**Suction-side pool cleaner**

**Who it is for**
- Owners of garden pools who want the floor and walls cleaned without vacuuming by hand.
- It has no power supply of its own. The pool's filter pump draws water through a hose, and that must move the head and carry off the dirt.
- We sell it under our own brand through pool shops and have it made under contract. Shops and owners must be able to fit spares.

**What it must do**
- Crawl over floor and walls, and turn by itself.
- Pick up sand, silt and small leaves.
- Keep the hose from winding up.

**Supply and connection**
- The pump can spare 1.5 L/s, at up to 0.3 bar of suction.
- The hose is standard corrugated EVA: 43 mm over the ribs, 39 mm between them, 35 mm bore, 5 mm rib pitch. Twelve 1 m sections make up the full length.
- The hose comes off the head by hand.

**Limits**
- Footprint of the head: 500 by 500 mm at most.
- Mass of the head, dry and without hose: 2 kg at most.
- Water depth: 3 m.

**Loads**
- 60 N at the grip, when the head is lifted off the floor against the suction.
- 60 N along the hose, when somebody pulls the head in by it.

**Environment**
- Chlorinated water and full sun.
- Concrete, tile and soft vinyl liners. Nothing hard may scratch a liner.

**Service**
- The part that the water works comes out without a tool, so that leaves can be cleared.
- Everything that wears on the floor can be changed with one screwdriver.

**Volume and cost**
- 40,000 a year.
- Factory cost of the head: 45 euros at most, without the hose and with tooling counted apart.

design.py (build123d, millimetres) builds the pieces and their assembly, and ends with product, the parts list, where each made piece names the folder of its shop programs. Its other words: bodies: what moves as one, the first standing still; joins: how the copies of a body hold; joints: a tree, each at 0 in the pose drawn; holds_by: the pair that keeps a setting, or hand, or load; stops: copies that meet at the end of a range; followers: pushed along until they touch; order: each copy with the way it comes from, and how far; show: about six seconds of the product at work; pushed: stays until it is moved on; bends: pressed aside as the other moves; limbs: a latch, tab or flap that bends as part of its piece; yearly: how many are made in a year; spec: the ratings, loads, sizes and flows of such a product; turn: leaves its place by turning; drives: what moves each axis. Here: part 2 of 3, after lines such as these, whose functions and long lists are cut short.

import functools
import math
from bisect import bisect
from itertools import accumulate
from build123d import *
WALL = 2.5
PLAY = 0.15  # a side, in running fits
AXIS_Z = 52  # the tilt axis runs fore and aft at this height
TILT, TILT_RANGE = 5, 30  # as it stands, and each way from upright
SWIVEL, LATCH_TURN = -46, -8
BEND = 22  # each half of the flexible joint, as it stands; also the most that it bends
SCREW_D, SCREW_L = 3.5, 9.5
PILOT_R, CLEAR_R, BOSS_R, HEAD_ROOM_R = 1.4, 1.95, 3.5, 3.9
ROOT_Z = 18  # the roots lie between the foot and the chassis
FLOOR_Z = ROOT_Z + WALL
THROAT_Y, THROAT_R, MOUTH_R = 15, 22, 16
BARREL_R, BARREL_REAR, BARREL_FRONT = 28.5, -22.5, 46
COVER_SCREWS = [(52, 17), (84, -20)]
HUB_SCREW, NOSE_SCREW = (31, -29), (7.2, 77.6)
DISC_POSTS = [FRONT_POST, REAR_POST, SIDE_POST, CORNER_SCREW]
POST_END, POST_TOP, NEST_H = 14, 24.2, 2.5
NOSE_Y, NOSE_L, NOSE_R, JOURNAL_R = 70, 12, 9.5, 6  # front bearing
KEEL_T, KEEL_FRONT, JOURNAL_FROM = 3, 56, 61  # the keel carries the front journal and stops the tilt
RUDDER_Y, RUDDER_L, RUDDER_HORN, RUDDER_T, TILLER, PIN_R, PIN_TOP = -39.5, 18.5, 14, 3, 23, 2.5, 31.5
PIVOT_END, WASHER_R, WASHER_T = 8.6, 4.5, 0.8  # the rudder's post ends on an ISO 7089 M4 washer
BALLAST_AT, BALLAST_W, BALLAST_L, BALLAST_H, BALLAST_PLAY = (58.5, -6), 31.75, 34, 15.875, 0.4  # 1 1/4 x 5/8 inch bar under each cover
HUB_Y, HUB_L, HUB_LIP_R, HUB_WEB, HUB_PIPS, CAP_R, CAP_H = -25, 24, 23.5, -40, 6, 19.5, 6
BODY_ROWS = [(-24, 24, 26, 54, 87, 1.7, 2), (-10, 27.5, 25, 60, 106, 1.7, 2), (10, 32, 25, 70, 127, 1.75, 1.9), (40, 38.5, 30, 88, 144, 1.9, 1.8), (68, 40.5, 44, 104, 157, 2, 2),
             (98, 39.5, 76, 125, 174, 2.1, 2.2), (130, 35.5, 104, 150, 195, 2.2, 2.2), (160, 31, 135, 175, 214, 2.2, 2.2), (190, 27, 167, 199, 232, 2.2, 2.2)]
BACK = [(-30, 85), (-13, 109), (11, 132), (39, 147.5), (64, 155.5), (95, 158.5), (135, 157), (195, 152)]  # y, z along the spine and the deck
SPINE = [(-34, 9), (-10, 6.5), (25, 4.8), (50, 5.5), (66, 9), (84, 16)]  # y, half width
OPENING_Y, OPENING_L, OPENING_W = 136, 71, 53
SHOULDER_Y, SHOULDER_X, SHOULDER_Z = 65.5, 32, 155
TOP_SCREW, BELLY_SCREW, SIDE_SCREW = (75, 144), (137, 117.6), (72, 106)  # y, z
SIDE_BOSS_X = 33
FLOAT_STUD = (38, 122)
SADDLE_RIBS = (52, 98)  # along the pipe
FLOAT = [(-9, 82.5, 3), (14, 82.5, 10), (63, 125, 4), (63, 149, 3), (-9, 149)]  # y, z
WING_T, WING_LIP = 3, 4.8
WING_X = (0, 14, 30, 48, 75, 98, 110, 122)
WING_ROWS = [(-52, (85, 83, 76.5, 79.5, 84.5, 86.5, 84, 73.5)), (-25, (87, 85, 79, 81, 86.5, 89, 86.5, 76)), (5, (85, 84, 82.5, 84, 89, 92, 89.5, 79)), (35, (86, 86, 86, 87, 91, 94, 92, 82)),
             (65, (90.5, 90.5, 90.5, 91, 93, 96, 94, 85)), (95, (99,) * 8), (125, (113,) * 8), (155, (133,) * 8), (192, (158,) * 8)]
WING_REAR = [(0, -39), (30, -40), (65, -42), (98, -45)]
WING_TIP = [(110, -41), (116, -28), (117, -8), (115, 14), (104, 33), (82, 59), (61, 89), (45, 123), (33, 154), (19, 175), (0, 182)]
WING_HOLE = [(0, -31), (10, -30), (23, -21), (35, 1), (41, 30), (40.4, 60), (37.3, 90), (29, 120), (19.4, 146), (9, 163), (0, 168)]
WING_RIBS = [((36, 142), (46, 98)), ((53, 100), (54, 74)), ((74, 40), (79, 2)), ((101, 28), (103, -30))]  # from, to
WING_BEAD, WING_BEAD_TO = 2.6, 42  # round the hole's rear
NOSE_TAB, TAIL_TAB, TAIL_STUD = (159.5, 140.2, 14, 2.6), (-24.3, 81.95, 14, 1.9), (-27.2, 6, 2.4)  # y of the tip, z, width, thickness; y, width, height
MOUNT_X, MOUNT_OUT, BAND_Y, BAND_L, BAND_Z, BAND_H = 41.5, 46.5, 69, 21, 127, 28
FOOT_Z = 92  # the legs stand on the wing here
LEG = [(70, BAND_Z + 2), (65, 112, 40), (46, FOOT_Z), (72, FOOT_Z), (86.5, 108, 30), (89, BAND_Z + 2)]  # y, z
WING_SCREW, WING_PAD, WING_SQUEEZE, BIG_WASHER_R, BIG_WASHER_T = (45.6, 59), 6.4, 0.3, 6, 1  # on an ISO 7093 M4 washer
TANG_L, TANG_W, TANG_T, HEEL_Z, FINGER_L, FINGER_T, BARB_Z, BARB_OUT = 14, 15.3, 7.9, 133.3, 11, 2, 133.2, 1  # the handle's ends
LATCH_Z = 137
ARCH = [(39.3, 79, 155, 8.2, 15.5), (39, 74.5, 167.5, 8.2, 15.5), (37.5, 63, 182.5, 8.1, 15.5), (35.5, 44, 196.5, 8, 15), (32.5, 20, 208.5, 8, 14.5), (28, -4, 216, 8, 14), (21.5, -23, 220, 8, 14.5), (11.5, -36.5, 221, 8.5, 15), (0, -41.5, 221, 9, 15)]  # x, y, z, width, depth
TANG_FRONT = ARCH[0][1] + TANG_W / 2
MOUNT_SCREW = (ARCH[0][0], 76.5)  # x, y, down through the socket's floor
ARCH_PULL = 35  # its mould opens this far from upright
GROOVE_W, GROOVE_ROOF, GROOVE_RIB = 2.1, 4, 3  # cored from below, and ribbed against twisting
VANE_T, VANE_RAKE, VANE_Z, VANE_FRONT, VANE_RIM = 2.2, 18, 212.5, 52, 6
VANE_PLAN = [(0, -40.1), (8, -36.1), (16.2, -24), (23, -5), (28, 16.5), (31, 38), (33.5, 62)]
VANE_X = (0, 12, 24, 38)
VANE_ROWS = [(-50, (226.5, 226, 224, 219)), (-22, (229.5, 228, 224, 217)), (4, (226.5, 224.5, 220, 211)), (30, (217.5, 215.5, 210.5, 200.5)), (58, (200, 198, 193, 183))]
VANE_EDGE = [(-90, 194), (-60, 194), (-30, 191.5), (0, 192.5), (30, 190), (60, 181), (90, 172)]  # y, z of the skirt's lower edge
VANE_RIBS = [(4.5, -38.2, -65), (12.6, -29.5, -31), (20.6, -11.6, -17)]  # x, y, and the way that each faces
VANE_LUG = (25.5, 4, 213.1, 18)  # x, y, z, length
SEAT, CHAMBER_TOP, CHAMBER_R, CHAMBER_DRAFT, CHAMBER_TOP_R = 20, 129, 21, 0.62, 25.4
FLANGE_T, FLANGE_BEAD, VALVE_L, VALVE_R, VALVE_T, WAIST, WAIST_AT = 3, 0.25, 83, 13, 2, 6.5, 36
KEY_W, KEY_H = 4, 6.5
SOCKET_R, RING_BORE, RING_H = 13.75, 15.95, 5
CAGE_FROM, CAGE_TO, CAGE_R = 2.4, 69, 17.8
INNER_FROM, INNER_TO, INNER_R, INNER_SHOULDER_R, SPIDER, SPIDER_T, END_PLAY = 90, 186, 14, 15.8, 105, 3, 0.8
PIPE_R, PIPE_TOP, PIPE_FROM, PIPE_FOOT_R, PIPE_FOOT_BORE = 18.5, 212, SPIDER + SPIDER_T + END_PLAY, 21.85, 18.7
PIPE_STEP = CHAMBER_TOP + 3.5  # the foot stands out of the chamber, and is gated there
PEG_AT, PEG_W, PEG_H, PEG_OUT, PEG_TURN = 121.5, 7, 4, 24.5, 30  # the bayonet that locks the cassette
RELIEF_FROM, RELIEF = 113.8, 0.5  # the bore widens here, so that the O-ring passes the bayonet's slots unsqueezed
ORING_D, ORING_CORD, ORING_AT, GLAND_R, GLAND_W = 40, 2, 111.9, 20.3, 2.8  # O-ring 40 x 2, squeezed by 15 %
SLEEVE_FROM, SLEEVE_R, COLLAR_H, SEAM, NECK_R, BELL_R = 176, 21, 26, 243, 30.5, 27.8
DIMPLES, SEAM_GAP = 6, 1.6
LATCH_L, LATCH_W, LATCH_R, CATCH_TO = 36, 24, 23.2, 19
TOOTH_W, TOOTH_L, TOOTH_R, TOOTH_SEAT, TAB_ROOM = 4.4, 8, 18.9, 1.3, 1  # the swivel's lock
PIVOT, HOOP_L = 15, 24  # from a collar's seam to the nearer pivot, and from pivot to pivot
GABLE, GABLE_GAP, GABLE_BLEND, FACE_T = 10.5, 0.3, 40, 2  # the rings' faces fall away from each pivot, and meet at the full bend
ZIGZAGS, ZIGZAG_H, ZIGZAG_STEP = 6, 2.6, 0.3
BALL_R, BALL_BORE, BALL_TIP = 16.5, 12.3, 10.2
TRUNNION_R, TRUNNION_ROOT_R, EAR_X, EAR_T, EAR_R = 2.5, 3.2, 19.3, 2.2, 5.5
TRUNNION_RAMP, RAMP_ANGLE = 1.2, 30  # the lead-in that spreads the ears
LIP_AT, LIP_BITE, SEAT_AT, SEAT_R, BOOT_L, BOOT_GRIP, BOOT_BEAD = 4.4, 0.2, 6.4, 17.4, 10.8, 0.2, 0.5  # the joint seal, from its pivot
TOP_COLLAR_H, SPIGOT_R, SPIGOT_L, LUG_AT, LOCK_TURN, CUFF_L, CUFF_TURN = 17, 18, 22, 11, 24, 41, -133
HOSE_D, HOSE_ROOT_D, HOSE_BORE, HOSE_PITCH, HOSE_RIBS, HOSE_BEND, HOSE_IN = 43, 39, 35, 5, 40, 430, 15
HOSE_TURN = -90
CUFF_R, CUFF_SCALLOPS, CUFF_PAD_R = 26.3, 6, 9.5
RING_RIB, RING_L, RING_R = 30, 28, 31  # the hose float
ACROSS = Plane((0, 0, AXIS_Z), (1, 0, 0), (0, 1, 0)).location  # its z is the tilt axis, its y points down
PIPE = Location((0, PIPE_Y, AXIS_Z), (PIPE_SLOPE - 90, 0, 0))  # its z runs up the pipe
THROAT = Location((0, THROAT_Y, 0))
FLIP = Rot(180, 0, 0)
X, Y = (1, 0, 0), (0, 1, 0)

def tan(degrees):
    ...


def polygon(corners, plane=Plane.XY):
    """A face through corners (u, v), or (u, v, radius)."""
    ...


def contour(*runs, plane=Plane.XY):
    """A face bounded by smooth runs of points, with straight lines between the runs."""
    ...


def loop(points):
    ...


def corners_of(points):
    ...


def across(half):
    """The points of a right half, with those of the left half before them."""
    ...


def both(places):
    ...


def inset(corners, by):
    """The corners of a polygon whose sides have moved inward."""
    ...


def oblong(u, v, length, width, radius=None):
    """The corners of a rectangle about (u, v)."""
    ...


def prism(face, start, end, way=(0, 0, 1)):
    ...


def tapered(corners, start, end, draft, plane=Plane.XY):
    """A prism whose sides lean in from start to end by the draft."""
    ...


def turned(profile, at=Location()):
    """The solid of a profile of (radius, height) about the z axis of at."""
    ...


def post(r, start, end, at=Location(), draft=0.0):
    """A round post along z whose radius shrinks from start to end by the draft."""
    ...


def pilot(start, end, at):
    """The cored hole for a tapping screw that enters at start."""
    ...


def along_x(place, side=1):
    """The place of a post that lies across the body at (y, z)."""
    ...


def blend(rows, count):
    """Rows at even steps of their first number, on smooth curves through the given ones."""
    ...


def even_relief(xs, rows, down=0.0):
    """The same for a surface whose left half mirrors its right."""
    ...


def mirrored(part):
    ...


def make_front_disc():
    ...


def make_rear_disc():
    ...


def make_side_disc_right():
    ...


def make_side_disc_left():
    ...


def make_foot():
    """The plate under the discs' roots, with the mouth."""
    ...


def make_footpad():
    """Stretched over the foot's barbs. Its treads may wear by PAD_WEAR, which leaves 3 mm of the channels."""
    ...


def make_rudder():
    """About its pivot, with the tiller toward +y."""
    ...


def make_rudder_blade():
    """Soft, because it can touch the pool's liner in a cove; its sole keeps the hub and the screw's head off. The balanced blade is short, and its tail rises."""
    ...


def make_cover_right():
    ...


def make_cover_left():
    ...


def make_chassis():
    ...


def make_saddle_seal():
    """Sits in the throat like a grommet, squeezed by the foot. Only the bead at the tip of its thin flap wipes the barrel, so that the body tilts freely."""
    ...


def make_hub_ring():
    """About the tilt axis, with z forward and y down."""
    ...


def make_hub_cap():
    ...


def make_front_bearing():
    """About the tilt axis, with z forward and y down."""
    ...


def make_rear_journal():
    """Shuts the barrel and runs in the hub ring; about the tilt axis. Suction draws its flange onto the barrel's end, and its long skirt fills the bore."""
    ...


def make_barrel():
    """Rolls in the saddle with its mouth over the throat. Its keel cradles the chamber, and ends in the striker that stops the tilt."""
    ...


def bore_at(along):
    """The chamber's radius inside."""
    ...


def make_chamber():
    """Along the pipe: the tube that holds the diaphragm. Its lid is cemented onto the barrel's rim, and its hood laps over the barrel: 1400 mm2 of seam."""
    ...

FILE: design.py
def valve_waist(wall):
    """The diaphragm's flattened length, or with no wall the passage in it."""
    ends = (CAGE_FROM + 4, CAGE_TO - 4)
    rows = [(ends[0], VALVE_R), ((ends[0] + WAIST_AT) / 2, (VALVE_R + WAIST) / 2 - 0.5), (WAIST_AT, WAIST), ((ends[1] + WAIST_AT) / 2, (VALVE_R + WAIST) / 2 - 0.5), (ends[1], VALVE_R)]
    return Solid.make_loft([Wire.make_ellipse(VALVE_R + wall + 0.3 * abs(z - WAIST_AT) / (ends[1] - WAIST_AT) - 0.5, high + wall - 0.3, Plane.XY.offset(z)) for z, high in rows])


def make_diaphragm_ribs():
    """The springy cage, 90 Shore A, that is moulded into the diaphragm's outside; its ribs bow out as the waist shuts."""
    inner = VALVE_R + VALVE_T - 0.6
    with BuildPart() as cage:
        for z, inward in ((CAGE_FROM, 1), (CAGE_TO, -1)):
            revolve(polygon([(inner, z), (CAGE_R, z + inward * 0.3), (CAGE_R, z + inward * 2.7), (inner, z + inward * 3)], Plane.XZ), Axis.Z)
        with Locations([(side * (inner + CAGE_R - 1) / 2, 0, (CAGE_FROM + CAGE_TO) / 2) for side in (1, -1)]):
            Box(CAGE_R - inner + 0.2, 3, CAGE_TO - CAGE_FROM - 3)
    return cage.part


def valve_passage():
    low, high, socket = CAGE_FROM + 4, CAGE_TO - 4, INNER_FROM - SEAT
    return valve_waist(0).fuse(post(VALVE_R + 0.1, 0, low, draft=1), turned([(0, high), (VALVE_R - 0.1, high), (VALVE_R, socket), (SOCKET_R - 0.07, socket), (SOCKET_R + 0.07, VALVE_L), (0, VALVE_L)]))


def valve_tube():
    """From the inlet flange along z; the flange's bead seals in the chamber's bore. Its waist shuts toward y = 0; in 55 Shore A it starts to pulse near 1.2 L/s."""
    outer, low, high, groove = VALVE_R + VALVE_T, CAGE_FROM + 4, CAGE_TO - 4, INNER_FROM - SEAT + 4
    bead, floor, land = CHAMBER_R + FLANGE_BEAD, SOCKET_R + VALVE_T, RING_BORE + 0.65
    with BuildPart() as valve:
        revolve(polygon([(0, 0), (bead - 0.9, 0), (bead, 1.2), (bead, 2), (bead - 0.5, FLANGE_T), (outer, FLANGE_T + 0.3), (outer, low), (0, low)], Plane.XZ), Axis.Z)
        add(valve_waist(VALVE_T))
        revolve(polygon([(0, high), (outer, high), (outer, CAGE_TO + 1), (land, CAGE_TO + 3), (land, groove), (floor, groove), (floor, groove + RING_H), (land, groove + RING_H), (land, VALVE_L - 2), (floor - 0.2, VALVE_L), (0, VALVE_L)], Plane.XZ), Axis.Z)
        add(valve_passage(), mode=Mode.SUBTRACT)
        with PolarLocations(0, 2):  # keys, which turn the sleeve's windows to the ribs
            add(prism(polygon([(CAGE_R - 1, 2), (bead - 0.1, 2), (bead - 0.1, KEY_H - 1), (bead - 1.1, KEY_H), (CAGE_R - 1, KEY_H)], Plane.XZ), -KEY_W / 2, KEY_W / 2, Y) & post(bead - 0.1, 0, KEY_H))
    return valve.part


def make_diaphragm():
    with BuildPart() as diaphragm:
        add(valve_tube())
        add(make_diaphragm_ribs(), mode=Mode.SUBTRACT)
    return diaphragm.part


def make_compression_sleeve():
    """Goes on last, over the inner pipe: its foot keeps the flange down and its fingers the pipe's shoulder, and the suction passes between them to the diaphragm's outside."""
    low, top, bore, half = SEAT + FLANGE_T + 0.15, SPIDER + SPIDER_T, CAGE_R + 0.4, KEY_W / 2 + 0.3
    with BuildPart() as sleeve:
        revolve(polygon([(bore + 0.95, low), (CHAMBER_R - 0.6, low), (CHAMBER_R - 0.25, low + 1), (CHAMBER_R + 0.3, top), (bore, top), (bore, SPIDER)], Plane.XZ), Axis.Z)
        with PolarLocations(0, 4, start_angle=45):
            add(prism(polygon(oblong((INNER_R + bore) / 2 + 0.7, 0, bore - INNER_R + 0.6, 4)), SPIDER, top))
        with PolarLocations(0, 2):
            add(tapered(oblong(0, (low + SPIDER) / 2 + 3.5, 16, SPIDER - low - 12, 5), 12, 25, -1, Plane.YZ), mode=Mode.SUBTRACT)  # room for the ribs
            add(tapered(across([(half + 1.5, low - 0.5), (half, low + 1.5), (half, SEAT + KEY_H + 0.5)]), 15, 25, -1, Plane.YZ), mode=Mode.SUBTRACT)  # for the diaphragm's key
    return sleeve.part


def make_retaining_ring():
    """Lies in the diaphragm's groove. The inner pipe is pushed in while the ring is held, and squeezes the rubber under it by 6 %."""
    with BuildPart() as ring:
        revolve(polygon([(RING_BORE, RING_H / 2), (RING_BORE + 0.1, 0), (CAGE_R - 0.1, 0), (CAGE_R, RING_H / 2), (CAGE_R - 0.1, RING_H), (RING_BORE + 0.1, RING_H)], Plane.XZ), Axis.Z)
    return ring.part


def make_inner_pipe():
    """Its shoulder stops on the diaphragm's end, and lifts the sleeve when the cassette is pulled out."""
    seat = SEAT + VALVE_L
    with BuildPart() as pipe:
        revolve(polygon([(INNER_R - 1.7, INNER_FROM), (INNER_R - 0.6, INNER_FROM), (INNER_R, INNER_FROM + 1.2), (INNER_R + 0.15, seat), (INNER_SHOULDER_R, seat), (INNER_SHOULDER_R, SPIDER), (INNER_R + 0.2, SPIDER), (INNER_R - 0.65, INNER_TO), (INNER_R - 2.65, INNER_TO)], Plane.XZ), Axis.Z)
    return pipe.part


def make_outer_pipe():
    """Its foot shuts the cassette in the chamber with a short turn of the neck, some 1.3 N m; the connector swivels on its top."""
    low, top, groove, foot, step = PIPE_FROM, PIPE_TOP, SLEEVE_FROM - 3, PIPE_FOOT_R, PIPE_STEP
    gland = [(r, ORING_AT + way * GLAND_W / 2) for r, way in ((foot, -1), (GLAND_R, -1), (GLAND_R, 1), (foot, 1))]
    outside = [(foot - 0.5, low), (foot, low + 0.6), *gland, (foot, RELIEF_FROM + 0.9), (foot + RELIEF, RELIEF_FROM + 2.3), (foot + RELIEF, step), (PIPE_R, step + 2.5),
               (PIPE_R, groove - 2), (PIPE_R - 0.8, groove - 1.1), (PIPE_R - 0.8, groove + 1.3), (PIPE_R, groove + 1.3), (PIPE_R, top - 1.5), (PIPE_R - 0.8, top)]
    with BuildPart() as pipe:
        revolve(polygon([(PIPE_FOOT_BORE, low), *outside, (PIPE_R - 2.8, top), (PIPE_R - 1.85, step - 0.5), (PIPE_FOOT_BORE - 0.2, step - 3)], Plane.XZ), Axis.Z)
        with PolarLocations(0, 2):
            add(tapered(oblong(0, PEG_AT, PEG_W, PEG_H, 1.2), foot - 0.5, PEG_OUT, 0.6, Plane.YZ))
            add(tapered(oblong(0, SLEEVE_FROM + CATCH_TO + TOOTH_L / 2 - 1, TOOTH_W + 0.6, TOOTH_L + 2), PIPE_R - TOOTH_SEAT, PIPE_R + 1, -1, Plane.YZ), mode=Mode.SUBTRACT)  # for a thumb tab's tooth
    return pipe.part


# ---------------------------------------------------------------- body

def egg(y, half, bottom, widest, top, above, below):
    """The body's section at y. Its fullness is 2 for an ellipse, less for a pointed arch."""
    points = []
    for k in range(10, 30):
        c, s = math.cos(k * math.pi / 10), math.sin(k * math.pi / 10)
        high, n = (top - widest, above) if c > 0 else (widest - bottom, below)
        points.append(Vector(half * math.copysign(abs(s) ** (2 / n), s), y, widest + high * math.copysign(abs(c) ** (2 / n), c)))
    return Wire([Edge.make_spline(points[15:] + points[:15], periodic=True, parameters=[float(k) for k in range(21)])])


@functools.cache
def hull(wall=0.0):
    """The inclined egg that the body's shells are cut from, or the room in it."""
    rows = blend(BODY_ROWS, 15)
    near = [(rows[max(k - 1, 0)], rows[min(k + 1, len(rows) - 1)]) for k in range(len(rows))]
    step = [[wall * math.hypot(1, (b[i] - a[i]) / (b[0] - a[0])) for i in range(5)] for a, b in near]
    return Solid.make_loft([egg(r[0] - wall / 5, r[1] - s[1], r[2] + s[2], r[3], r[4] - s[4], r[5], r[6]) for r, s in zip(rows, step)])


@functools.cache
def under_back(wall=0.0):
    """All that lies under the spine and the deck, which are crowned by 3 degrees."""
    line = Edge.make_spline([Vector(0, y, z) for y, z in BACK])
    wires = []
    for x in (-4, 50):
        top = [line @ (k / 12) + (line % (k / 12)).cross(Vector(X)) * (wall + x * tan(3)) + Vector(x, 0, 0) for k in range(13)]
        corners = [top[-1], Vector(x, top[-1].Y, 0), Vector(x, top[0].Y, 0), top[0]]
        wires.append(Wire([Edge.make_spline(top, parameters=[float(k) for k in range(13)]), *(Edge.make_line(a, b) for a, b in zip(corners, corners[1:]))]))
    return Solid.make_loft(wires, ruled=True)


def spine(wall=0.0):
    plan = contour([(half - wall, y) for y, half in SPINE], [(-3, SPINE[-1][0])], [(-3, SPINE[0][0])])
    return prism(plan, 0, 170) & tapered([(-40, BACK[0][1] - 2.5 + wall), (0, 83 + wall), (90, 140), (90, 175), (-40, 175)], -4, 30, 3, Plane.YZ)


@functools.cache
def body_half(wall=0.0):
    """The body's right half with its shoulder, or the room in it."""
    recess = oblong(BAND_Y + BAND_L / 2, BAND_Z + BAND_H, BAND_L + 0.6 + 2 * wall, 2 * BAND_H + 0.6 + 2 * wall, 1.5 + wall)
    body = (hull(wall).fuse(spine(wall)) & under_back(wall)).cut(tapered(recess, SHOULDER_X - wall, 50, -3, Plane.YZ))
    return body & Solid.make_box(60, 260, 200).translate((-1 if wall else 0, -50, 10))


def shell_openings(grow=0.0):
    """For the barrel, the saddle, the front bearing and the wing's tabs, and in the deck for the pipe."""
    barrel, nose = BARREL_R + 0.3 + grow, NOSE_R + 4.6 + grow
    deck = Face(Wire.make_ellipse(OPENING_W / 2 + grow, OPENING_L / 2 + grow, Plane((0, OPENING_Y, 0))))
    saddle = post(barrel + 2.9, THROAT_Y - 25 - grow, THROAT_Y + 27 + grow, ACROSS) & Solid.make_box(100, 100, AXIS_Z + 7.5 + grow).translate((-50, -30, 0))
    below = turned([(0, -60), (barrel, -60), (barrel, BARREL_FRONT + 3 + grow), (nose, BARREL_FRONT + 4.3 + grow), (nose, 100), (0, 100)], ACROSS)
    nose_slot = tapered(oblong(NOSE_TAB[0] + 5, NOSE_TAB[1], 16, NOSE_TAB[3] + 0.4 + 2 * grow), -1, NOSE_TAB[2] / 2 + 0.3 + grow, 0.7, Plane.YZ)
    tail_notch = tapered(oblong(TAIL_STUD[0] + 4, TAIL_TAB[1] + 1.5, 8.4 + 2 * grow, 4.4 + 2 * grow), -1, TAIL_STUD[1] / 2 + PLAY + grow, 0.7, Plane.YZ)
    return [below.fuse(saddle), nose_slot, tail_notch, prism(deck, 150.5 - grow, 190).fuse(post(LATCH_R + 1.2 + grow, SLEEVE_FROM - 10, SEAM, PIPE))]


def counterbore(floor, mouth, at):
    """Room for a screw's head, of one size at its mouth; the mounts' pegs sit in it."""
    return post(HEAD_ROOM_R + 10 * tan(0.7), mouth + 10, floor, at, 0.7)


def mount_lug():
    """The boss under the mount's socket; its top follows the band's draft."""
    x, y = MOUNT_SCREW
    low, start = BAND_Z - 9.7, SHOULDER_X - 1
    face = inset([(y - BOSS_R, low, 1.5), (y + BOSS_R, low, 1.5), (y + BOSS_R, BAND_Z), (y - BOSS_R, BAND_Z)], (start - MOUNT_X) * tan(1))
    return tapered(face, start, x + BOSS_R, 1, Plane.YZ).cut(Solid.make_box(10, 20, 20).translate((x - BOSS_R - 10, y - 10, BAND_Z - 22)))


def shell(side):
    """A shell, drawn as the right one. The left one (side -1) takes the heads of the screws that join the two."""
    outside, room, filled = body_half(), body_half(WALL), body_half(WALL / 2) & Solid.make_box(60, 260, 200).translate((0, -50, 10))
    web = tapered([(SHOULDER_Y, 126), (BAND_Y - 0.3, 126), (BAND_Y - 0.3, SHOULDER_Z), (SHOULDER_Y, SHOULDER_Z)], 0, SHOULDER_X, 0.75, Plane.YZ)
    top, belly, flank, peg = (along_x(at) for at in (TOP_SCREW, BELLY_SCREW, SIDE_SCREW, FLOAT_STUD))
    with BuildPart() as half:
        add([outside, web])
        add(room, mode=Mode.SUBTRACT)
        add(shell_openings(), mode=Mode.SUBTRACT)
        add(prism(polygon(oblong(0, KEEL_FRONT + 1.5, KEEL_T + 1.2, 24)), 20, AXIS_Z), mode=Mode.SUBTRACT)  # round the keel
        ribs = [tapered(oblong(0, s, 44, 1.4), 0, 45, -0.7, Plane.YZ).cut(post(bore_at(s) + WALL + PLAY, 0, 150)).moved(PIPE) for s in SADDLE_RIBS]
        stud = post(BOSS_R - 0.2, 0, 40, peg, -0.8).cut(post(2, 0, 41, peg, 0.8))
        boss = post(5, 0, 40, belly, -0.8) if side < 0 else post(BOSS_R, 0, 40, belly, -0.8).cut(pilot(0, 41, belly))
        add(filled & Compound([*ribs, stud, boss]))
        add(turned([(0, SIDE_BOSS_X), (5.8, SIDE_BOSS_X), (6, 39), (5.8, MOUNT_X + 2), (0, MOUNT_X + 2)], flank))
        add(turned([(0, 0), (5.3, 0), (5.75, 24), (5.66, SHOULDER_X), (0, SHOULDER_X)] if side < 0 else [(0, 0), (BOSS_R, 0), (BOSS_R + 0.2, 10), (5.5, 10), (5.75, 24), (5.66, SHOULDER_X), (0, SHOULDER_X)], top))
        add(mount_lug())
        add(pilot(BAND_Z + 1, BAND_Z - 8.2, Pos(*MOUNT_SCREW)), mode=Mode.SUBTRACT)
        bores = [counterbore(SIDE_BOSS_X + WALL, MOUNT_X + 2, flank), counterbore(WALL if side < 0 else 12.5, SHOULDER_X, top)]
        add(bores + [counterbore(WALL, SHOULDER_X, belly)] * (side < 0), mode=Mode.SUBTRACT)
        add([post(CLEAR_R, 30, 40, flank)] + ([post(CLEAR_R, -1, 4, at) for at in (top, belly)] if side < 0 else [pilot(0, 10, top)]), mode=Mode.SUBTRACT)
    return half.part


def make_shell_right():
    return shell(1)


def make_shell_left():
    return mirrored(shell(-1))


def make_float():
    """Closed-cell foam fills the body's back, and with the ballast rights the cleaner."""
    with BuildPart() as block:
        for side in (1, -1):
            add(tapered(FLOAT, 0, side * 36, 2, Plane.YZ))
        add(hull(WALL + 0.6), mode=Mode.INTERSECT)
        for side in (1, -1):
            add(post(BOSS_R - 0.45, 0, 36, along_x(FLOAT_STUD, side), -1), mode=Mode.SUBTRACT)
    return block.part


def make_ballast():
    with BuildPart() as slug:
        Box(BALLAST_W, BALLAST_L, BALLAST_H)
    return slug.part


@functools.cache
def under_wing(down):
    return even_relief(WING_X, [(r[0], r[1:]) for r in blend([(y, *heights) for y, heights in WING_ROWS], 13)], down)


def wing_plan(less=0.0):
    return loop(inset(across(WING_REAR) + WING_TIP + [(-x, y) for x, y in WING_TIP[-2::-1]], less))


def make_wing():
    """Screwed under both legs; a tab at its nose lies in a slot of the shells, and one at its tail between spine and hub."""
    ribs = [prism(polygon(oblong(0, 0, math.dist(a, b), 1.6, 0.7)), 50, 170).moved(Location((side * (a[0] + b[0]) / 2, (a[1] + b[1]) / 2, 0), math.degrees(math.atan2(b[1] - a[1], side * (b[0] - a[0])))))
            for a, b in WING_RIBS for side in (1, -1)]
    hole = WING_HOLE + [(-x, y) for x, y in WING_HOLE[-2:0:-1]]
    bead = prism(loop(inset(hole, -WING_BEAD)), 50, 170) & prism(polygon(oblong(0, WING_BEAD_TO - 50, 100, 100)), 40, 180)
    with BuildPart() as wing:
        add(under_wing(0) & prism(wing_plan(), 45, 170))
        add(under_wing(-1.2) & Compound([*ribs, bead]))
        add(under_wing(WING_LIP), mode=Mode.SUBTRACT)
        add(under_wing(WING_T) & prism(wing_plan(2.6), 40, 180), mode=Mode.SUBTRACT)
        for x, y in both([WING_SCREW]):  # pads
            add([tapered(oblong(x, y, 15, 24, 3), FOOT_Z - WING_PAD / 2, z, 3) for z in (FOOT_Z, FOOT_Z - WING_PAD)])
            add(post(BOSS_R + 0.05, 80, 100, Pos(x, y)), mode=Mode.SUBTRACT)
        add(prism(loop(hole), 50, 170), mode=Mode.SUBTRACT)
        tip, z, wide, thick = NOSE_TAB
        add(prism(polygon([(-wide / 2, tip + 10), (-wide / 2, tip, 3), (wide / 2, tip, 3), (wide / 2, tip + 10)]), z - thick / 2, z + thick / 2))
        tip, z, wide, thick = TAIL_TAB
        root, stud, stud_wide, stud_high = WING_HOLE[0][1], *TAIL_STUD
        add(prism(polygon([(root - 2.6, z - thick / 2), (tip, z - thick / 2), (tip, z + thick / 2), (root + 0.4, z + thick / 2), (root + 0.2, z + 3.5), (root - 2.6, z + 3.5)], Plane.YZ), -wide / 2, wide / 2, X))
        add(tapered(oblong(0, (stud + tip) / 2, stud_wide, tip - stud), z + thick / 2, z + thick / 2 + stud_high, 3))
    return wing.part


# ---------------------------------------------------------------- handle

def leg_side(less=0.0):
    """All that lies within the leg's outer face."""
    return prism(polygon([(30, 80), (MOUNT_OUT + 2 - less, 80), (MOUNT_OUT + 2 - less, 104, 60 - less), (MOUNT_OUT - 1 - less, BAND_Z + 4), (30, BAND_Z + 4)], Plane.XZ), 30, 100, Y)


def socket():
    return tapered(oblong(ARCH[0][0], TANG_FRONT - TANG_W / 2, TANG_T + 0.3, TANG_W + 0.3, 2.4), BAND_Z + BAND_H + 1, BAND_Z + WALL, 0.6)


def latch_window():
    """The handle's barb catches under its upper edge, and is pushed back through it."""
    low, high = BAND_Z + WALL + 0.3, BARB_Z + 0.3
    return tapered(oblong(TANG_FRONT + 2, (low + high) / 2, 7, high - low), MOUNT_X, SHOULDER_X - 1, -0.7, Plane.YZ)


@functools.cache
def make_mount_right():
    """The leg between wing and shoulder, with the socket for the handle."""
    middle, top = BAND_Y + BAND_L / 2, BAND_Z + BAND_H
    band = oblong(middle, BAND_Z + BAND_H / 2, BAND_L, BAND_H, 3)
    hood = [(BAND_Y, top + 2.5, 2), (BAND_Y + 14.5, top + 2.5, 4), (BAND_Y + 14.5, 134), (BAND_Y + 12.3, 134), (BAND_Y + 12.3, top - 0.3, 1.8), (BAND_Y, top - 0.3)]
    low = FOOT_Z - WING_PAD + WING_SQUEEZE
    with BuildPart() as mount:
        add(tapered(LEG, MOUNT_X, MOUNT_OUT + 3, 1.5, Plane.YZ) & leg_side())
        fillet([edge for edge in mount.edges() if edge.bounding_box().min.X > MOUNT_X + 1 and edge.bounding_box().size.Z > 0.5], 2.2)
        outer = tapered(band, MOUNT_X, MOUNT_OUT, 3, Plane.YZ)
        add([outer.fillet(2.6, outer.faces().sort_by(Axis.X)[-1].edges()), tapered(band, MOUNT_X, SHOULDER_X, 1, Plane.YZ)])
        add(tapered([(y, BAND_Z if z > BAND_Z - 1 else z, *r) for y, z, *r in inset(LEG, 2.3)], MOUNT_X, MOUNT_OUT + 2, 1.5, Plane.YZ) & leg_side(2.3), mode=Mode.SUBTRACT)
        add(tapered(hood, SHOULDER_X + 2, 10, 0.7, Plane.YZ).cut(hull(-0.4), spine(-0.5)))
        latch = oblong(BAND_Y + BAND_L + 2.5, LATCH_Z, 7, 4, 1)
        add([tapered(latch, MOUNT_X, MOUNT_OUT + 1, 3, Plane.YZ), tapered(latch, MOUNT_X, MOUNT_X - 2.5, 3, Plane.YZ)])
        add(turned([(0, low), (BOSS_R - 0.5, low), (BOSS_R - 0.1, low + 0.5), (BOSS_R - 0.1, low + SCREW_L + 2, 2), (0, low + SCREW_L + 2)], Pos(*WING_SCREW)) & leg_side(0.6).fuse(post(20, low, FOOT_Z, Pos(*WING_SCREW))))  # spigot for the wing
        add(pilot(low, low + SCREW_L, Pos(*WING_SCREW)), mode=Mode.SUBTRACT)
        for at, root, mouth, tip in ((SIDE_SCREW, MOUNT_OUT, MOUNT_X + 2, SIDE_BOSS_X + 6), (TOP_SCREW, SHOULDER_X + 1, SHOULDER_X, SHOULDER_X - 7)):
            r = lambda x: HEAD_ROOM_R - PLAY + (x - mouth) * tan(0.7)
            add(turned([(2, root), (r(root), root), (r(tip + 0.6), tip + 0.6), (r(tip) - 0.5, tip), (2.15, tip)], along_x(at)))
        add(socket(), mode=Mode.SUBTRACT)
        add(post(CLEAR_R, BAND_Z - 1, BAND_Z + WALL + 1, Pos(*MOUNT_SCREW)), mode=Mode.SUBTRACT)
        add(latch_window(), mode=Mode.SUBTRACT)
    return mount.part


def make_mount_left():
    return mirrored(make_mount_right())


def vane_lug(side, grow=0.0):
    x, y, z, length = VANE_LUG
    way = Vector(side * (ARCH[4][0] - ARCH[5][0]), ARCH[4][1] - ARCH[5][1], ARCH[4][2] - ARCH[5][2]).normalized()
    plane = Plane((side * x, y, z), way, Vector(0, -way.Z, way.Y))
    return prism(polygon(oblong(0, 0, length + 2 * grow, 9 if grow else 6, 2), plane), -1.3 - grow, 1.3 + grow, (0, tan(ARCH_PULL), 1))


def arch_sections():
    """From the right foot to the left: the plane of each section, whose x points outward, with its width and depth."""
    rows = [r[1:] for r in blend([(s, *r) for s, r in zip([0, *accumulate(math.dist(a[:3], b[:3]) for a, b in zip(ARCH, ARCH[1:]))], ARCH)], 17)]
    rows += [[-r[0], *r[1:]] for r in rows[-2::-1]]
    centres = [Vector(*r[:3]) for r in rows]
    ways = [Vector(0, 0, 1), *((b - a).normalized() for a, b in zip(centres, centres[2:])), Vector(0, 0, -1)]
    return [(Plane(centre, Vector(0, tan(ARCH_PULL), 1).cross(way), way), *row[3:]) for centre, way, row in zip(centres, ways, rows)]


def make_handle():
    """Its tangs keep the arch's whole section, and bear in their sockets down to the heel: 60 N at the grip gives 23 MPa."""
    sections, wires = arch_sections(), []
    ring = [(math.cos(t * math.pi / 6), math.sin(t * math.pi / 6)) for t in range(12)]
    for plane, wide, deep in sections:
        points = [plane.from_local_coords((wide / 2 * math.copysign(abs(c) ** 0.7, c), deep / 2 * math.copysign(abs(s) ** 0.7, s), 0)) for c, s in ring]
        wires.append(Wire([Edge.make_spline(points[9:] + points[:9], periodic=True, parameters=[float(t) for t in range(13)])]))
    x, _, z, _, _ = ARCH[0]
    back, tip = TANG_FRONT - FINGER_T - 0.3, z - TANG_L - FINGER_L
    barb = polygon([(TANG_FRONT - 1.3, BARB_Z), (TANG_FRONT + BARB_OUT, BARB_Z), (TANG_FRONT + BARB_OUT, BARB_Z - 0.5), (TANG_FRONT - 0.5, tip + 0.2), (TANG_FRONT - 1.3, tip + 0.2)], Plane.YZ)
    heel = back - 0.2 - (z - TANG_L - HEEL_Z) * tan(ARCH_PULL + 5)
    behind_finger = prism(polygon([(60, HEEL_Z), (heel, HEEL_Z), (back - 0.2, z - TANG_L + 1, 0.6), (back, tip - 1), (60, tip - 1)], Plane.YZ), -50, 50, X)
    grooves = [polygon(across([(GROOVE_W / 2, deep / 2 - GROOVE_ROOF), (GROOVE_W / 2 + 0.5, -deep / 2 - 2)]), plane) for plane, _, deep in sections]
    ribs = [tapered(oblong(0, 0, 8, GROOVE_RIB), 18, -18, 0.75, Plane(plane.origin, plane.x_dir, (0, tan(ARCH_PULL), 1))) for plane, _, _ in sections[3:-3]]
    with BuildPart() as handle:
        add([Solid.make_loft(wires), vane_lug(1), vane_lug(-1)])
        add(Solid.make_loft([groove.outer_wire() for groove in grooves]).cut(*ribs), mode=Mode.SUBTRACT)
        for side, groove in ((1, grooves[0]), (-1, grooves[-1])):
            add(tapered(oblong(side * x, TANG_FRONT - TANG_W / 2, TANG_T, TANG_W, 3), z, tip, 0.65).cut(prism(groove, HEEL_Z - z - 1, 1), behind_finger))
            add(prism(barb, side * (x - 2.5), side * (x + 1.9), X))
    return handle.part


RAKE = Vector(0, -tan(VANE_RAKE), 1)


def vane_wall(less):
    """The vane's outline as a solid: raked below the handle, and leaning with it above."""
    wires = []
    for z, lean, draft in ((170, RAKE.Y, 1), (VANE_Z, 0, 0), (240, tan(ARCH_PULL), 0)):
        points = inset(across(VANE_PLAN) + [(VANE_PLAN[-1][0], 90), (-VANE_PLAN[-1][0], 90)], less + (z - VANE_Z) * tan(draft))
        wires.append(contour(points[:-2], *corners_of(points[-2:])).outer_wire().translate((0, lean * (z - VANE_Z), z)))
    return Solid.make_loft(wires, ruled=True)


def under_vane_edge(up=0.0):
    return prism(contour([(y, z + up) for y, z in VANE_EDGE], [(VANE_EDGE[-1][0], 150)], [(VANE_EDGE[0][0], 150)], plane=Plane.YZ), -60, 60, X)


def make_vane():
    """The clear scoop in the handle."""
    crown = lambda down: even_relief(VANE_X, VANE_ROWS, down)
    ahead = lambda y: prism(polygon([(-60, y + 8), (0, y - 3, 120), (60, y + 8), (60, 130), (-60, 130)]), 150, 250)
    with BuildPart() as vane:
        add(vane_wall(0) & crown(0))
        add(vane_wall(0.6) & crown(-0.9) & ahead(VANE_FRONT - VANE_RIM))
        for x, y, way in VANE_RIBS:
            for side in (1, -1):
                foot = polygon(oblong(0, 0, 4, 2, 0.8)).moved(Location((side * x, y, VANE_Z), 90 - side * (90 - way)))
                add(prism(foot, -45, -1.5 - (y + 38) * 0.1, RAKE))
        add(Compound([prism(polygon(oblong(x, -4, 1.6, 40, 0.7)), 215, 240) for x in (-7, 0, 7)]) & crown(-1))
        add(vane_wall(VANE_T) & crown(VANE_T + 0.2), mode=Mode.SUBTRACT)
        add(under_vane_edge(), mode=Mode.SUBTRACT)
        add(ahead(VANE_FRONT), mode=Mode.SUBTRACT)
        add([vane_lug(1, 0.1), vane_lug(-1, 0.1)], mode=Mode.SUBTRACT)
    return vane.part


# ---------------------------------------------------------------- neck

def bell(high, neck):
    """The profile of a collar from its seam (z = 0) down to the tube of radius neck, outside first; the end ring snaps into it."""
    outside = [(NECK_R - 0.6, -SEAM_GAP), (NECK_R, -SEAM_GAP - 0.8), (NECK_R - 0.3, -high * 0.5, 30), (NECK_R - 2.4, -high + 0.6, 5), (neck, -high)]
    inside = [(neck - 1, -high + WALL), (BELL_R - 1.8, -high + 3.1, 2.5), (BELL_R - 0.15, -high * 0.5 - 0.5), (BELL_R - 0.05, -7), (BELL_R + 0.45, -6), (BELL_R + 0.45, -4.2), (BELL_R, -3.9), (BELL_R + 0.1, -SEAM_GAP - 0.5), (BELL_R + 0.5, -SEAM_GAP)]
    return outside, inside


def dimples(high):
    """Finger dimples round a collar."""
    dimple = Solid.make_sphere(high).moved(Location((NECK_R + high - 1.6, 0, -high * 0.5 - 1)))
    return [dimple.rotate(Axis.Z, k * 360 / DIMPLES) for k in range(DIMPLES)]


def tab_outline(grow=0.0):
    """A thumb tab seen from the side, from the sleeve's end."""
    half = LATCH_W / 2 + grow
    return [(-half, -1), (half, -1), (half, LATCH_L + grow, 7 + grow), (-half, LATCH_L + grow, 7 + grow)]


def make_connector():
    """From the seam (z = 0) down to the sleeve that goes over the outer pipe."""
    outside, inside = bell(COLLAR_H, SLEEVE_R)
    end, stop = SLEEVE_FROM - SEAM, PIPE_TOP - SEAM
    floor = turned([(0, -2), (SLEEVE_R - TAB_ROOM / 3, -2), (SLEEVE_R - TAB_ROOM, LATCH_L + 2), (0, LATCH_L + 2)])
    strip = tapered(oblong(0, CATCH_TO / 2 - 1, TOOTH_W, CATCH_TO + 2), 15, 30, 0.6, Plane.YZ)
    with BuildPart() as connector:
        revolve(polygon([*outside, (SLEEVE_R, end), (PIPE_R + 0.9, end), (PIPE_R + 0.55, end + 0.8), (PIPE_R + PLAY, stop), (PIPE_R - 2.6, stop), (PIPE_R - 2.2, -0.4), (PIPE_R - 0.5, -0.4), (PIPE_R - 0.2, -COLLAR_H + WALL), *inside[1:]], Plane.XZ), Axis.Z)
        add(dimples(COLLAR_H), mode=Mode.SUBTRACT)
        with Locations((0, 0, end)), PolarLocations(0, 2):
            add(tapered(tab_outline(0.3), 10, 30, -1, Plane.YZ).cut(floor, strip), mode=Mode.SUBTRACT)  # room to press the thumb tab in
            add(tapered(oblong(0, CATCH_TO + TOOTH_L / 2, TOOTH_W + 0.4, TOOTH_L + 0.4), 15, 30, -0.6, Plane.YZ), mode=Mode.SUBTRACT)  # for its tooth
    return connector.part


def tab_slot():
    """The slot in a thumb tab, up to its tooth."""
    return tapered(oblong(0, CATCH_TO / 2, TOOTH_W + 0.6, CATCH_TO), TOOTH_R - 0.05, 30, -0.6, Plane.YZ)


def make_latch_ring():
    """From the sleeve's end (z = 0): its bead runs in the pipe's groove, and the tooth under each thumb tab holds the sleeve by its window.
    Squeezed, the tabs sink their teeth into the pipe and lock the swivel, so that the neck turns the bayonet."""
    rail = turned([(LATCH_R - 1, 0.5), (LATCH_R + 0.2, 1.5), (LATCH_R + 0.45, CATCH_TO - 3), (LATCH_R - 0.8, CATCH_TO - 1)])
    with BuildPart() as latch:
        revolve(polygon([(SLEEVE_R + 0.1, -0.5), (LATCH_R - 0.3, -0.5), (LATCH_R + 0.3, LATCH_L + 1), (SLEEVE_R + 1.25, LATCH_L + 1)], Plane.XZ), Axis.Z)
        for k in range(4):
            z = CATCH_TO + 1.2 + 2.6 * k
            revolve(polygon([(LATCH_R - 0.8, z), (LATCH_R + 0.8, z + 0.3), (LATCH_R + 0.8, z + 1.3), (LATCH_R - 0.8, z + 1.6)], Plane.XZ.rotated((0, 0, -14))), Axis.Z, 28)
        for side in (1, -1):  # a rail beside the slot
            add(rail & tapered(oblong(side * 8.5, 0, 2.4, 60), 15, 30, 1, Plane.YZ))
        add(tapered(tab_outline(), 10, 30, 1, Plane.YZ), mode=Mode.INTERSECT)
        add(prism(polygon([(TOOTH_R, CATCH_TO - 1), (SLEEVE_R + 1.5, CATCH_TO - 1), (SLEEVE_R + 1.5, CATCH_TO + TOOTH_L), (SLEEVE_R + 0.2, CATCH_TO + TOOTH_L), (TOOTH_R + 0.1, CATCH_TO + TOOTH_L / 2)], Plane.XZ), -TOOTH_W / 2, TOOTH_W / 2, Y))
        add(tab_slot(), mode=Mode.SUBTRACT)
        mirror(about=Plane.YZ)
        revolve(polygon([(PIPE_R + 0.5, -4.6), (PIPE_R + 2, -4.6), (LATCH_R - 0.2, -4.4, 1.2), (LATCH_R, -0.3), (SLEEVE_R + 0.1, 0), (PIPE_R + 0.5, 0), (PIPE_R + 0.1, -2.1), (PIPE_R - 0.5, -2.1), (PIPE_R - 0.5, -3.6)], Plane.XZ), Axis.Z)
    return latch.part


def gable(lift, blend=None):
    """All that lies beyond a face which falls away from a pivot (the x axis) toward +z."""
    rise = lift + 40 * tan(GABLE)
    return prism(polygon([(0, lift, blend) if blend else (0, lift), (40, rise), (40, 40), (-40, 40), (-40, rise)], Plane.YZ), -40, 40, X)


def under_seal():
    return gable(GABLE_GAP + FACE_T, GABLE_BLEND)


def zigzag(level):
    """All that lies under the zigzag seam round a ring."""
    tooth = prism(polygon([(-10.5, level - 1), (10.5, level - 1), (10.5, level), (6, level + ZIGZAG_H), (-6, level + ZIGZAG_H), (-10.5, level)], Plane.YZ), 24, 33, X)
    return post(34, level - 20, level).fuse(*(tooth.rotate(Axis.Z, k * 360 / ZIGZAGS) for k in range(ZIGZAGS)))

def make_end_ring():
    """From the seam (z = 0) toward its pivot. Its two ears snap over the hoop's trunnions, and carry the pull of the hose."""
    rim, seat, outer = NECK_R - ZIGZAG_STEP, PIVOT - SEAT_AT, EAR_X + EAR_T
    skirt = [(BELL_R + 1.2, 0), (BELL_R + 1.2, -SEAM_GAP), (BELL_R - 0.05, -SEAM_GAP), (BELL_R - 0.05, -4), (BELL_R + 0.4, -4.3), (BELL_R + 0.4, -5.6), (BELL_R - 0.6, -7.5), (BELL_R - 2, -7.5), (BELL_R - 2.2, 0)]
    spigot = [(SEAT_R - 2.1, 0), (SEAT_R - 1.9, seat), (SEAT_R - 0.4, seat), (SEAT_R, seat - 0.6), (SEAT_R, PIVOT - BOOT_L), (SEAT_R + 0.1, WALL)]
    eye = polygon([(-EAR_R - 0.3, 1), (EAR_R + 0.3, 1), (EAR_R, PIVOT + EAR_R, EAR_R - 0.2), (-EAR_R, PIVOT + EAR_R, EAR_R - 0.2)], Plane.YZ)
    edge = polygon([(EAR_X - 0.13, 1), (outer + 0.15, 1), (outer - 0.05, PIVOT + EAR_R + 1), (outer - 0.3, PIVOT + EAR_R + 1), (EAR_X + 0.03, PIVOT + EAR_R - 1.5)], Plane.XZ)
    ear = (prism(eye, 15, 25, X) & prism(edge, -8, 8, Y)).cut(post(TRUNNION_R + 0.12, 15, 25, along_x((0, PIVOT))))
    with BuildPart() as ring:
        revolve(polygon([*skirt, *spigot, (BELL_R, WALL), (BELL_R + 0.2, PIVOT), (rim - 0.2, PIVOT), (rim, 1), (rim - 0.3, 0)], Plane.XZ), Axis.Z)
        add(turned([(BELL_R + 1, 0), (NECK_R - 0.5, 0), (NECK_R, 0.5), (NECK_R - 0.1, 8), (BELL_R + 1, 8)]) & zigzag(2.6))
        add(under_seal().moved(Pos(0, 0, PIVOT) * FLIP), mode=Mode.INTERSECT)
        with PolarLocations(0, 2):
            add(ear)
    return ring.part


HOOP_ENDS = [Pos(0, 0, -HOOP_L / 2), Pos(0, 0, HOOP_L / 2) * Rot(0, 0, 90) * FLIP]  # its pivots, each on x and with z toward its middle


def behind_trunnions():
    """For each pivot, the room from its trunnions through the hoop's web."""
    window = tapered(oblong(EAR_X - 1, 0, 2 * EAR_T + 3, 2 * TRUNNION_ROOT_R + 0.4), 0, HOOP_L / 2 + 4, -3)
    return [[window.moved(at * Rot(0, 0, turn)) for turn in (0, 180)] for at in HOOP_ENDS]


def make_hoop():
    """The middle ring, round a tube with a ball at each end: the lower trunnions lie on x, the upper ones on y."""
    half, web, rim = HOOP_L / 2, HOOP_L / 2 - BOOT_L, NECK_R - ZIGZAG_STEP
    on_ball = lambda z: (math.sqrt(BALL_R ** 2 - z * z), half + z)
    shoulder, end = EAR_X - PLAY, EAR_X + EAR_T - 0.2
    trunnion = turned([(0, BALL_R - 1), (TRUNNION_ROOT_R, BALL_R - 1), (TRUNNION_ROOT_R, shoulder), (TRUNNION_R, shoulder), (TRUNNION_R, end - 0.3), (TRUNNION_R - 0.3, end), (0, end)], along_x((0, 0)))
    ramp = polygon([(end - TRUNNION_RAMP - 0.5 * tan(RAMP_ANGLE), -TRUNNION_R - 0.5), (end + 1, -TRUNNION_R - 0.5), (end + 1, (TRUNNION_RAMP + 1) / tan(RAMP_ANGLE) - TRUNNION_R)], Plane.XZ)
    with BuildPart() as hoop:
        revolve(polygon([(BALL_R - 1, -web), (BELL_R, -web), (BELL_R + 0.15, -half), (rim - 0.15, -half), (rim, -2), (rim - 0.2, half), (BELL_R + 0.15, half), (BELL_R, web), (BALL_R - 1, web)], Plane.XZ), Axis.Z)
        add(turned([(BELL_R + 1, -half), (NECK_R - 0.15, -half), (NECK_R, -2), (NECK_R - 0.06, 3), (BELL_R + 1, 3)]) & zigzag(-ZIGZAG_H / 2))
        for at, windows in zip(HOOP_ENDS, behind_trunnions()):
            add(under_seal().moved(at), mode=Mode.INTERSECT)
            add(windows, mode=Mode.SUBTRACT)
            add([window & post(BALL_R + 0.3, 0, half + web, at, 0.65) for window in windows])
        with BuildSketch(Plane.XZ):
            with BuildLine():
                ball = ThreePointArc(on_ball(0), on_ball(BALL_TIP / 2), on_ball(BALL_TIP))
                Polyline(ball @ 1, (BALL_BORE + 0.22, half + BALL_TIP), (BALL_BORE, 0), (BALL_R + 0.16, 0), ball @ 0)
            make_face()
            mirror(about=Plane.XZ)
        revolve(axis=Axis.Z)
        with Locations(HOOP_ENDS), PolarLocations(0, 2):
            add(trunnion.cut(prism(ramp, -TRUNNION_ROOT_R, TRUNNION_ROOT_R, Y)))  # its end slopes toward the ball's tip, from where the ear comes
    return hoop.part


def make_joint_seal():
    """One soft face of the flexible joint, 55 Shore A, about its pivot: its lip grips the ball, and it cushions the full bend."""
    on_ball = lambda z: (math.sqrt(BALL_R ** 2 - z * z) - LIP_BITE, z)
    boot = [(SEAT_R - BOOT_GRIP, SEAT_AT), (SEAT_R - BOOT_GRIP, BOOT_L - 2), (SEAT_R - BOOT_BEAD, BOOT_L - 1.3), (SEAT_R - BOOT_BEAD + 0.05, BOOT_L - 0.7), (SEAT_R + 0.2, BOOT_L)]  # its bead is stretched 3 % over the end ring's spigot
    bore = [(BALL_R + 0.9, -1), (BALL_R + 0.5, LIP_AT - 1.4), on_ball(LIP_AT - 0.4), on_ball(LIP_AT + 0.4), (BALL_R - 0.2, SEAT_AT), *boot]
    with BuildPart() as seal:
        add(post(NECK_R - 0.2, -1, BOOT_L).cut(under_seal()))
        add(turned([(BELL_R - 1.7, 0), (BELL_R + 0.15, 0), (BELL_R - 0.05, BOOT_L), (BELL_R - 1.5, BOOT_L)]).cut(gable(GABLE_GAP + 2 * FACE_T, GABLE_BLEND)))  # sits in the ring's rim
        add(post(EAR_X + 0.1, -1, BOOT_L, draft=1))
        add(gable(GABLE_GAP), mode=Mode.INTERSECT)
        add(turned([(0, -1), *bore, (0, BOOT_L)]), mode=Mode.SUBTRACT)
        add(post(TRUNNION_ROOT_R + 0.25, -EAR_X, EAR_X, along_x((0, 0))), mode=Mode.SUBTRACT)
        with PolarLocations(0, 2):
            add(tapered(oblong(EAR_X + EAR_T, 0, 2 * EAR_T + 0.6, 2 * EAR_R + 3, 1), -1, BOOT_L + 1, -0.6), mode=Mode.SUBTRACT)
    return seal.part


def make_hose_collar():
    """From the seam (z = 0) to the twist-lock spigot, along -z."""
    outside, inside = bell(TOP_COLLAR_H, SPIGOT_R)
    end = -TOP_COLLAR_H - SPIGOT_L
    with BuildPart() as collar:
        revolve(polygon([*outside, (SPIGOT_R, end + 1), (SPIGOT_R - 0.7, end), (SPIGOT_R - 2.4, end), (SPIGOT_R - 2.1, -TOP_COLLAR_H + WALL), *inside[1:]], Plane.XZ), Axis.Z)
        add(dimples(TOP_COLLAR_H), mode=Mode.SUBTRACT)
        for side in (1, -1):
            add(post(3, SPIGOT_R - 1, SPIGOT_R + 3, along_x((0, -TOP_COLLAR_H - LUG_AT), side), 3))
    return collar.part


def hose_ribs(count):
    """The hose's outside, as (radius, length)."""
    rib = ((0.08, HOSE_ROOT_D), (0.3, HOSE_D), (0.7, HOSE_D), (0.92, HOSE_ROOT_D))
    return [(HOSE_ROOT_D / 2, 0), *((d / 2, (k + f) * HOSE_PITCH) for k in range(count) for f, d in rib), (HOSE_ROOT_D / 2, count * HOSE_PITCH)]


def make_hose_cuff():
    """From its mouth (z = 0) toward the hose, over whose last three ribs it is moulded; the lugs go in at +y of x and lock at -y of it."""
    bore, seat, reach = SPIGOT_R + 0.1, CUFF_L - HOSE_IN, SPIGOT_R * math.sin(math.radians(LOCK_TURN / 2))
    ribs = [(r, seat + s) for r, s in hose_ribs(HOSE_IN // HOSE_PITCH)[::-1]]
    way = [(reach + 4.2, -1), (reach + 4.2, LUG_AT + 3.3, 3), (-reach - 4.2, LUG_AT + 3.3, 3), (-reach - 4.2, LUG_AT - 3.2, 3), (-reach + 1, LUG_AT - 3.2), (-reach + 2.2, LUG_AT - 2.4), (reach - 3.6, LUG_AT - 3.3), (reach - 3.6, -1)]
    with BuildPart() as cuff:
        revolve(polygon([(bore + 0.7, 0), (SLEEVE_R + 0.2, 0), (SLEEVE_R + 0.7, 22, 8), (CUFF_R, 30.5, 4), (HOSE_D / 2 + 2.1, CUFF_L - 0.8, 0.8), *ribs, (HOSE_BORE / 2, seat), (bore, SPIGOT_L + 1), (bore + 0.2, 0.7)], Plane.XZ), Axis.Z)
        with PolarLocations(CUFF_R + 28, CUFF_SCALLOPS), Locations((0, 0, 34)):
            Sphere(30, mode=Mode.SUBTRACT)
        with PolarLocations(0, 2):
            add((post(CUFF_PAD_R, 15, 25, along_x((0, LUG_AT)), 2) & post(SLEEVE_R + 1.2, 0, 25, draft=-1.3)).cut(post(SLEEVE_R - 1, -1, 26)))
            add(tapered(way, 14, 26, -1, Plane.YZ), mode=Mode.SUBTRACT)
    return cuff.part


def along_hose(length):
    """A place on the hose, which runs straight out of the cuff and then curves toward -y."""
    arc = max(length - HOSE_IN, 0)
    return Pos(0, -HOSE_BEND, length - arc) * Rot(math.degrees(arc / HOSE_BEND), 0, 0) * Pos(0, HOSE_BEND, 0)


def make_hose():
    """The first length of a 1 m section."""
    outside = Solid.make_loft([Wire.make_circle(r, Plane(along_hose(s))) for r, s in hose_ribs(HOSE_RIBS)], ruled=True)
    with BuildPart() as hose:
        add(outside)
        add(Solid.make_loft([Wire.make_circle(HOSE_BORE / 2, Plane(along_hose(s * (HOSE_RIBS * HOSE_PITCH + 2) / 10 - 1))) for s in range(11)]), mode=Mode.SUBTRACT)
    return hose.part


def make_hose_float():
    """A ring of skinned closed-cell foam that holds the neck up, and so rights the body; its lip lies between two of the hose's ribs."""
    bore, lip = HOSE_D / 2 + 0.3, -2 * HOSE_PITCH
    outside = [(RING_R, 2), (RING_R - 0.4, 6, 4), (RING_R - 2.6, 8.5), (RING_R - 3, RING_L / 2 - 1, 2), (bore + 2.4, RING_L / 2)]
    inside = [(bore + 0.45, RING_L / 2), (bore, lip + 1.7), (bore - 1.5, lip + 0.6), (bore - 1.5, lip - 0.6), (bore, lip - 1.7), (bore + 0.3, -RING_L / 2)]
    with BuildPart() as ring:
        revolve(polygon([*outside, *inside, *((p[0], -p[1], *p[2:]) for p in outside[::-1])], Plane.XZ), Axis.Z)
    return ring.part


# ---------------------------------------------------------------- bought

def make_screw():
    with BuildPart() as screw:
        revolve(polygon([(0, -SCREW_L), (0.35, -SCREW_L), (SCREW_D / 2, 2.8 - SCREW_L), (SCREW_D / 2, 0), (3.3, 0), (3.3, 1.6), (2.25, 2.9), (0, 2.9)], Plane.XZ), Axis.Z)
        with Locations((0, 0, 2.9)):
            Box(3.4, 0.8, 3, mode=Mode.SUBTRACT)
            Box(0.8, 3.4, 3, mode=Mode.SUBTRACT)
    return screw.part


def make_o_ring():
    with BuildPart() as ring:
        Torus((ORING_D + ORING_CORD) / 2, ORING_CORD / 2)
    return ring.part


def make_washer(radius, thick):
    with BuildPart() as washer:
        with BuildSketch():
            Circle(radius)
            Circle(2.15, mode=Mode.SUBTRACT)
        extrude(amount=thick)
    return washer.part


# ---------------------------------------------------------------- places

BODY = Pos(0, 0, AXIS_Z) * Rot(0, TILT, 0) * Pos(0, 0, -AXIS_Z)
VALVE = BODY * PIPE
LOWER_RING = VALVE * Pos(0, 0, SEAM) * Rot(0, 0, SWIVEL)
LOWER_PIVOT = LOWER_RING * Pos(0, 0, PIVOT)
HOOP = LOWER_PIVOT * Rot(BEND, 0, 0) * Pos(0, 0, HOOP_L / 2)
UPPER_PIVOT = HOOP * Pos(0, 0, HOOP_L / 2) * Rot(0, 0, 90) * Rot(BEND, 0, 0)
UPPER_RING = UPPER_PIVOT * Pos(0, 0, PIVOT)
CUFF = UPPER_RING * Pos(0, 0, TOP_COLLAR_H) * Rot(0, 0, CUFF_TURN)
HOSE = UPPER_RING * Pos(0, 0, TOP_COLLAR_H + CUFF_L - HOSE_IN) * Rot(0, 0, HOSE_TURN)
HOSE_RING = HOSE * along_hose(RING_RIB * HOSE_PITCH)
WING_SEAT = FOOT_Z - WING_PAD + WING_SQUEEZE - BIG_WASHER_T
RUDDER_TURN = math.degrees(math.asin((BARREL_R - 1.2) * math.sin(math.radians(TILT)) / TILLER))


def point(place, *local):
    return list((place * Pos(*local)).position)


def heading(place, *local):
    return list((place * Pos(*local)).position - place.position)


if __name__ == "__main__":
    screw, big_washer = make_screw(), make_washer(BIG_WASHER_R, BIG_WASHER_T)
    joint_seal, end_ring, ballast = make_joint_seal(), make_end_ring(), make_ballast()
    assembly = Compound(children=[
        Location() * make_chassis(),  # Chassis-1
        Location() * make_front_disc(),  # Front disc-1
        Location() * make_rear_disc(),  # Rear disc-1
        Location() * make_side_disc_right(),  # Side disc right-1
        Location() * make_side_disc_left(),  # Side disc left-1
        Location() * make_foot(),  # Foot-1
        THROAT * make_footpad(),  # Footpad-1
        Location() * make_saddle_seal(),  # Saddle seal-1
        Location() * make_cover_right(),  # Cover right-1
        Location() * make_cover_left(),  # Cover left-1
        ACROSS * make_hub_ring(),  # Hub ring-1
        ACROSS * make_hub_cap(),  # Hub cap-1
        ACROSS * make_front_bearing(),  # Front bearing-1
        Location((0, RUDDER_Y, 0), RUDDER_TURN) * make_rudder(),  # Rudder-1
        Location((0, RUDDER_Y, 0), RUDDER_TURN) * make_rudder_blade(),  # Rudder blade-1
        Location((0, RUDDER_Y, PIVOT_END - WASHER_T)) * make_washer(WASHER_R, WASHER_T),  # Washer-1
        BODY * make_barrel(),  # Barrel-1
        VALVE * make_chamber(),  # Chamber-1
        BODY * ACROSS * make_rear_journal(),  # Rear journal-1
        VALVE * Pos(0, 0, SEAT) * make_diaphragm_ribs(),  # Diaphragm ribs-1
        VALVE * Pos(0, 0, SEAT) * make_diaphragm(),  # Diaphragm-1
        VALVE * make_compression_sleeve(),  # Compression sleeve-1
        VALVE * Pos(0, 0, INNER_FROM + 4) * make_retaining_ring(),  # Retaining ring-1
        VALVE * make_inner_pipe(),  # Inner pipe-1
        VALVE * Rot(0, 0, -PEG_TURN / 2) * make_outer_pipe(),  # Outer pipe-1
        VALVE * Pos(0, 0, ORING_AT) * make_o_ring(),  # O-ring-1
        BODY * make_shell_right(),  # Shell right-1
        BODY * make_shell_left(),  # Shell left-1
        BODY * make_float(),  # Float-1
        *[Pos(x, y, FLOOR_Z + BALLAST_H / 2) * ballast for x, y in both([BALLAST_AT])],  # Ballast
        BODY * make_wing(),  # Wing-1
        BODY * make_mount_right(),  # Handle mount right-1
        BODY * make_mount_left(),  # Handle mount left-1
        BODY * make_handle(),  # Handle-1
        BODY * make_vane(),  # Vane-1
        VALVE * Location((0, 0, SLEEVE_FROM), LATCH_TURN) * make_latch_ring(),  # Latch ring-1
        VALVE * Location((0, 0, SEAM), LATCH_TURN) * make_connector(),  # Connector-1
        LOWER_RING * end_ring,  # End ring-1
        HOOP * make_hoop(),  # Hoop-1
        *[at * joint_seal for at in (LOWER_PIVOT * FLIP, HOOP * HOOP_ENDS[0], HOOP * HOOP_ENDS[1], UPPER_PIVOT)],  # Joint seal
        UPPER_RING * FLIP * end_ring,  # End ring-2
        UPPER_RING * Rot(0, 0, CUFF_TURN - LOCK_TURN / 2) * FLIP * make_hose_collar(),  # Hose collar-1
        CUFF * make_hose_cuff(),  # Hose cuff-1
        HOSE * make_hose(),  # Hose-1
        HOSE_RING * make_hose_float(),  # Hose float-1
        *[Pos(x, y, POST_END - WALL) * FLIP * screw for x, y in both(DISC_POSTS)],  # Foot screw
        *[Pos(x, y, ROOT_Z) * FLIP * screw for x, y in both(COVER_SCREWS)],  # Cover screw
        *[Pos(x, y, ROOT_Z) * FLIP * screw for x, y in both([NOSE_SCREW, HUB_SCREW])],  # Bearing screw
        Pos(0, RUDDER_Y, PIVOT_END - WASHER_T) * FLIP * screw,  # Rudder screw-1
        ACROSS * Pos(0, 0, HUB_WEB) * screw,  # Cap screw-1
        *[BODY * along_x(SIDE_SCREW, side) * Pos(0, 0, SIDE_BOSS_X + WALL) * screw for side in (1, -1)],  # Chamber screw
        *[BODY * along_x(at, -1) * Pos(0, 0, WALL) * screw for at in (TOP_SCREW, BELLY_SCREW)],  # Shell screw
        *[BODY * Pos(x, y, BAND_Z + WALL) * screw for x, y in both([MOUNT_SCREW])],  # Mount screw
        *[BODY * Pos(x, y, WING_SEAT) * big_washer for x, y in both([WING_SCREW])],  # Wing washer
        *[BODY * Pos(x, y, WING_SEAT) * FLIP * screw for x, y in both([WING_SCREW])],  # Wing screw
    ])

BLUE, NAVY, DISC_BLUE, CLEAR_BLUE = "#1c4fae plastic", "#17337d plastic", "#21569c plastic", "clear #58c0ea plastic"
SILVER, DARK, DISC_GREY = "#8d8f94 plastic", "#41454b plastic", "#5c5d61 plastic"
UP_PIPE, SIDEWAYS, UPRIGHT = heading(VALVE, 0, 0, 1), heading(BODY, 1, 0, 0), heading(BODY, 0, 0, 1)
UP_HOOP, UP_HOSE = heading(HOOP, 0, 0, 1), heading(CUFF, 0, 0, 1)
RING_OFF = math.degrees(((HOSE_RIBS - RING_RIB) * HOSE_PITCH + RING_L / 2) / HOSE_BEND)


def made(name, material, finish):
    return {name: {"folder": name.lower().replace(" ", "_"), "material": material, "finish": finish}}


def copies(name, count):
    return [f"{name}-{k + 1}" for k in range(count)]
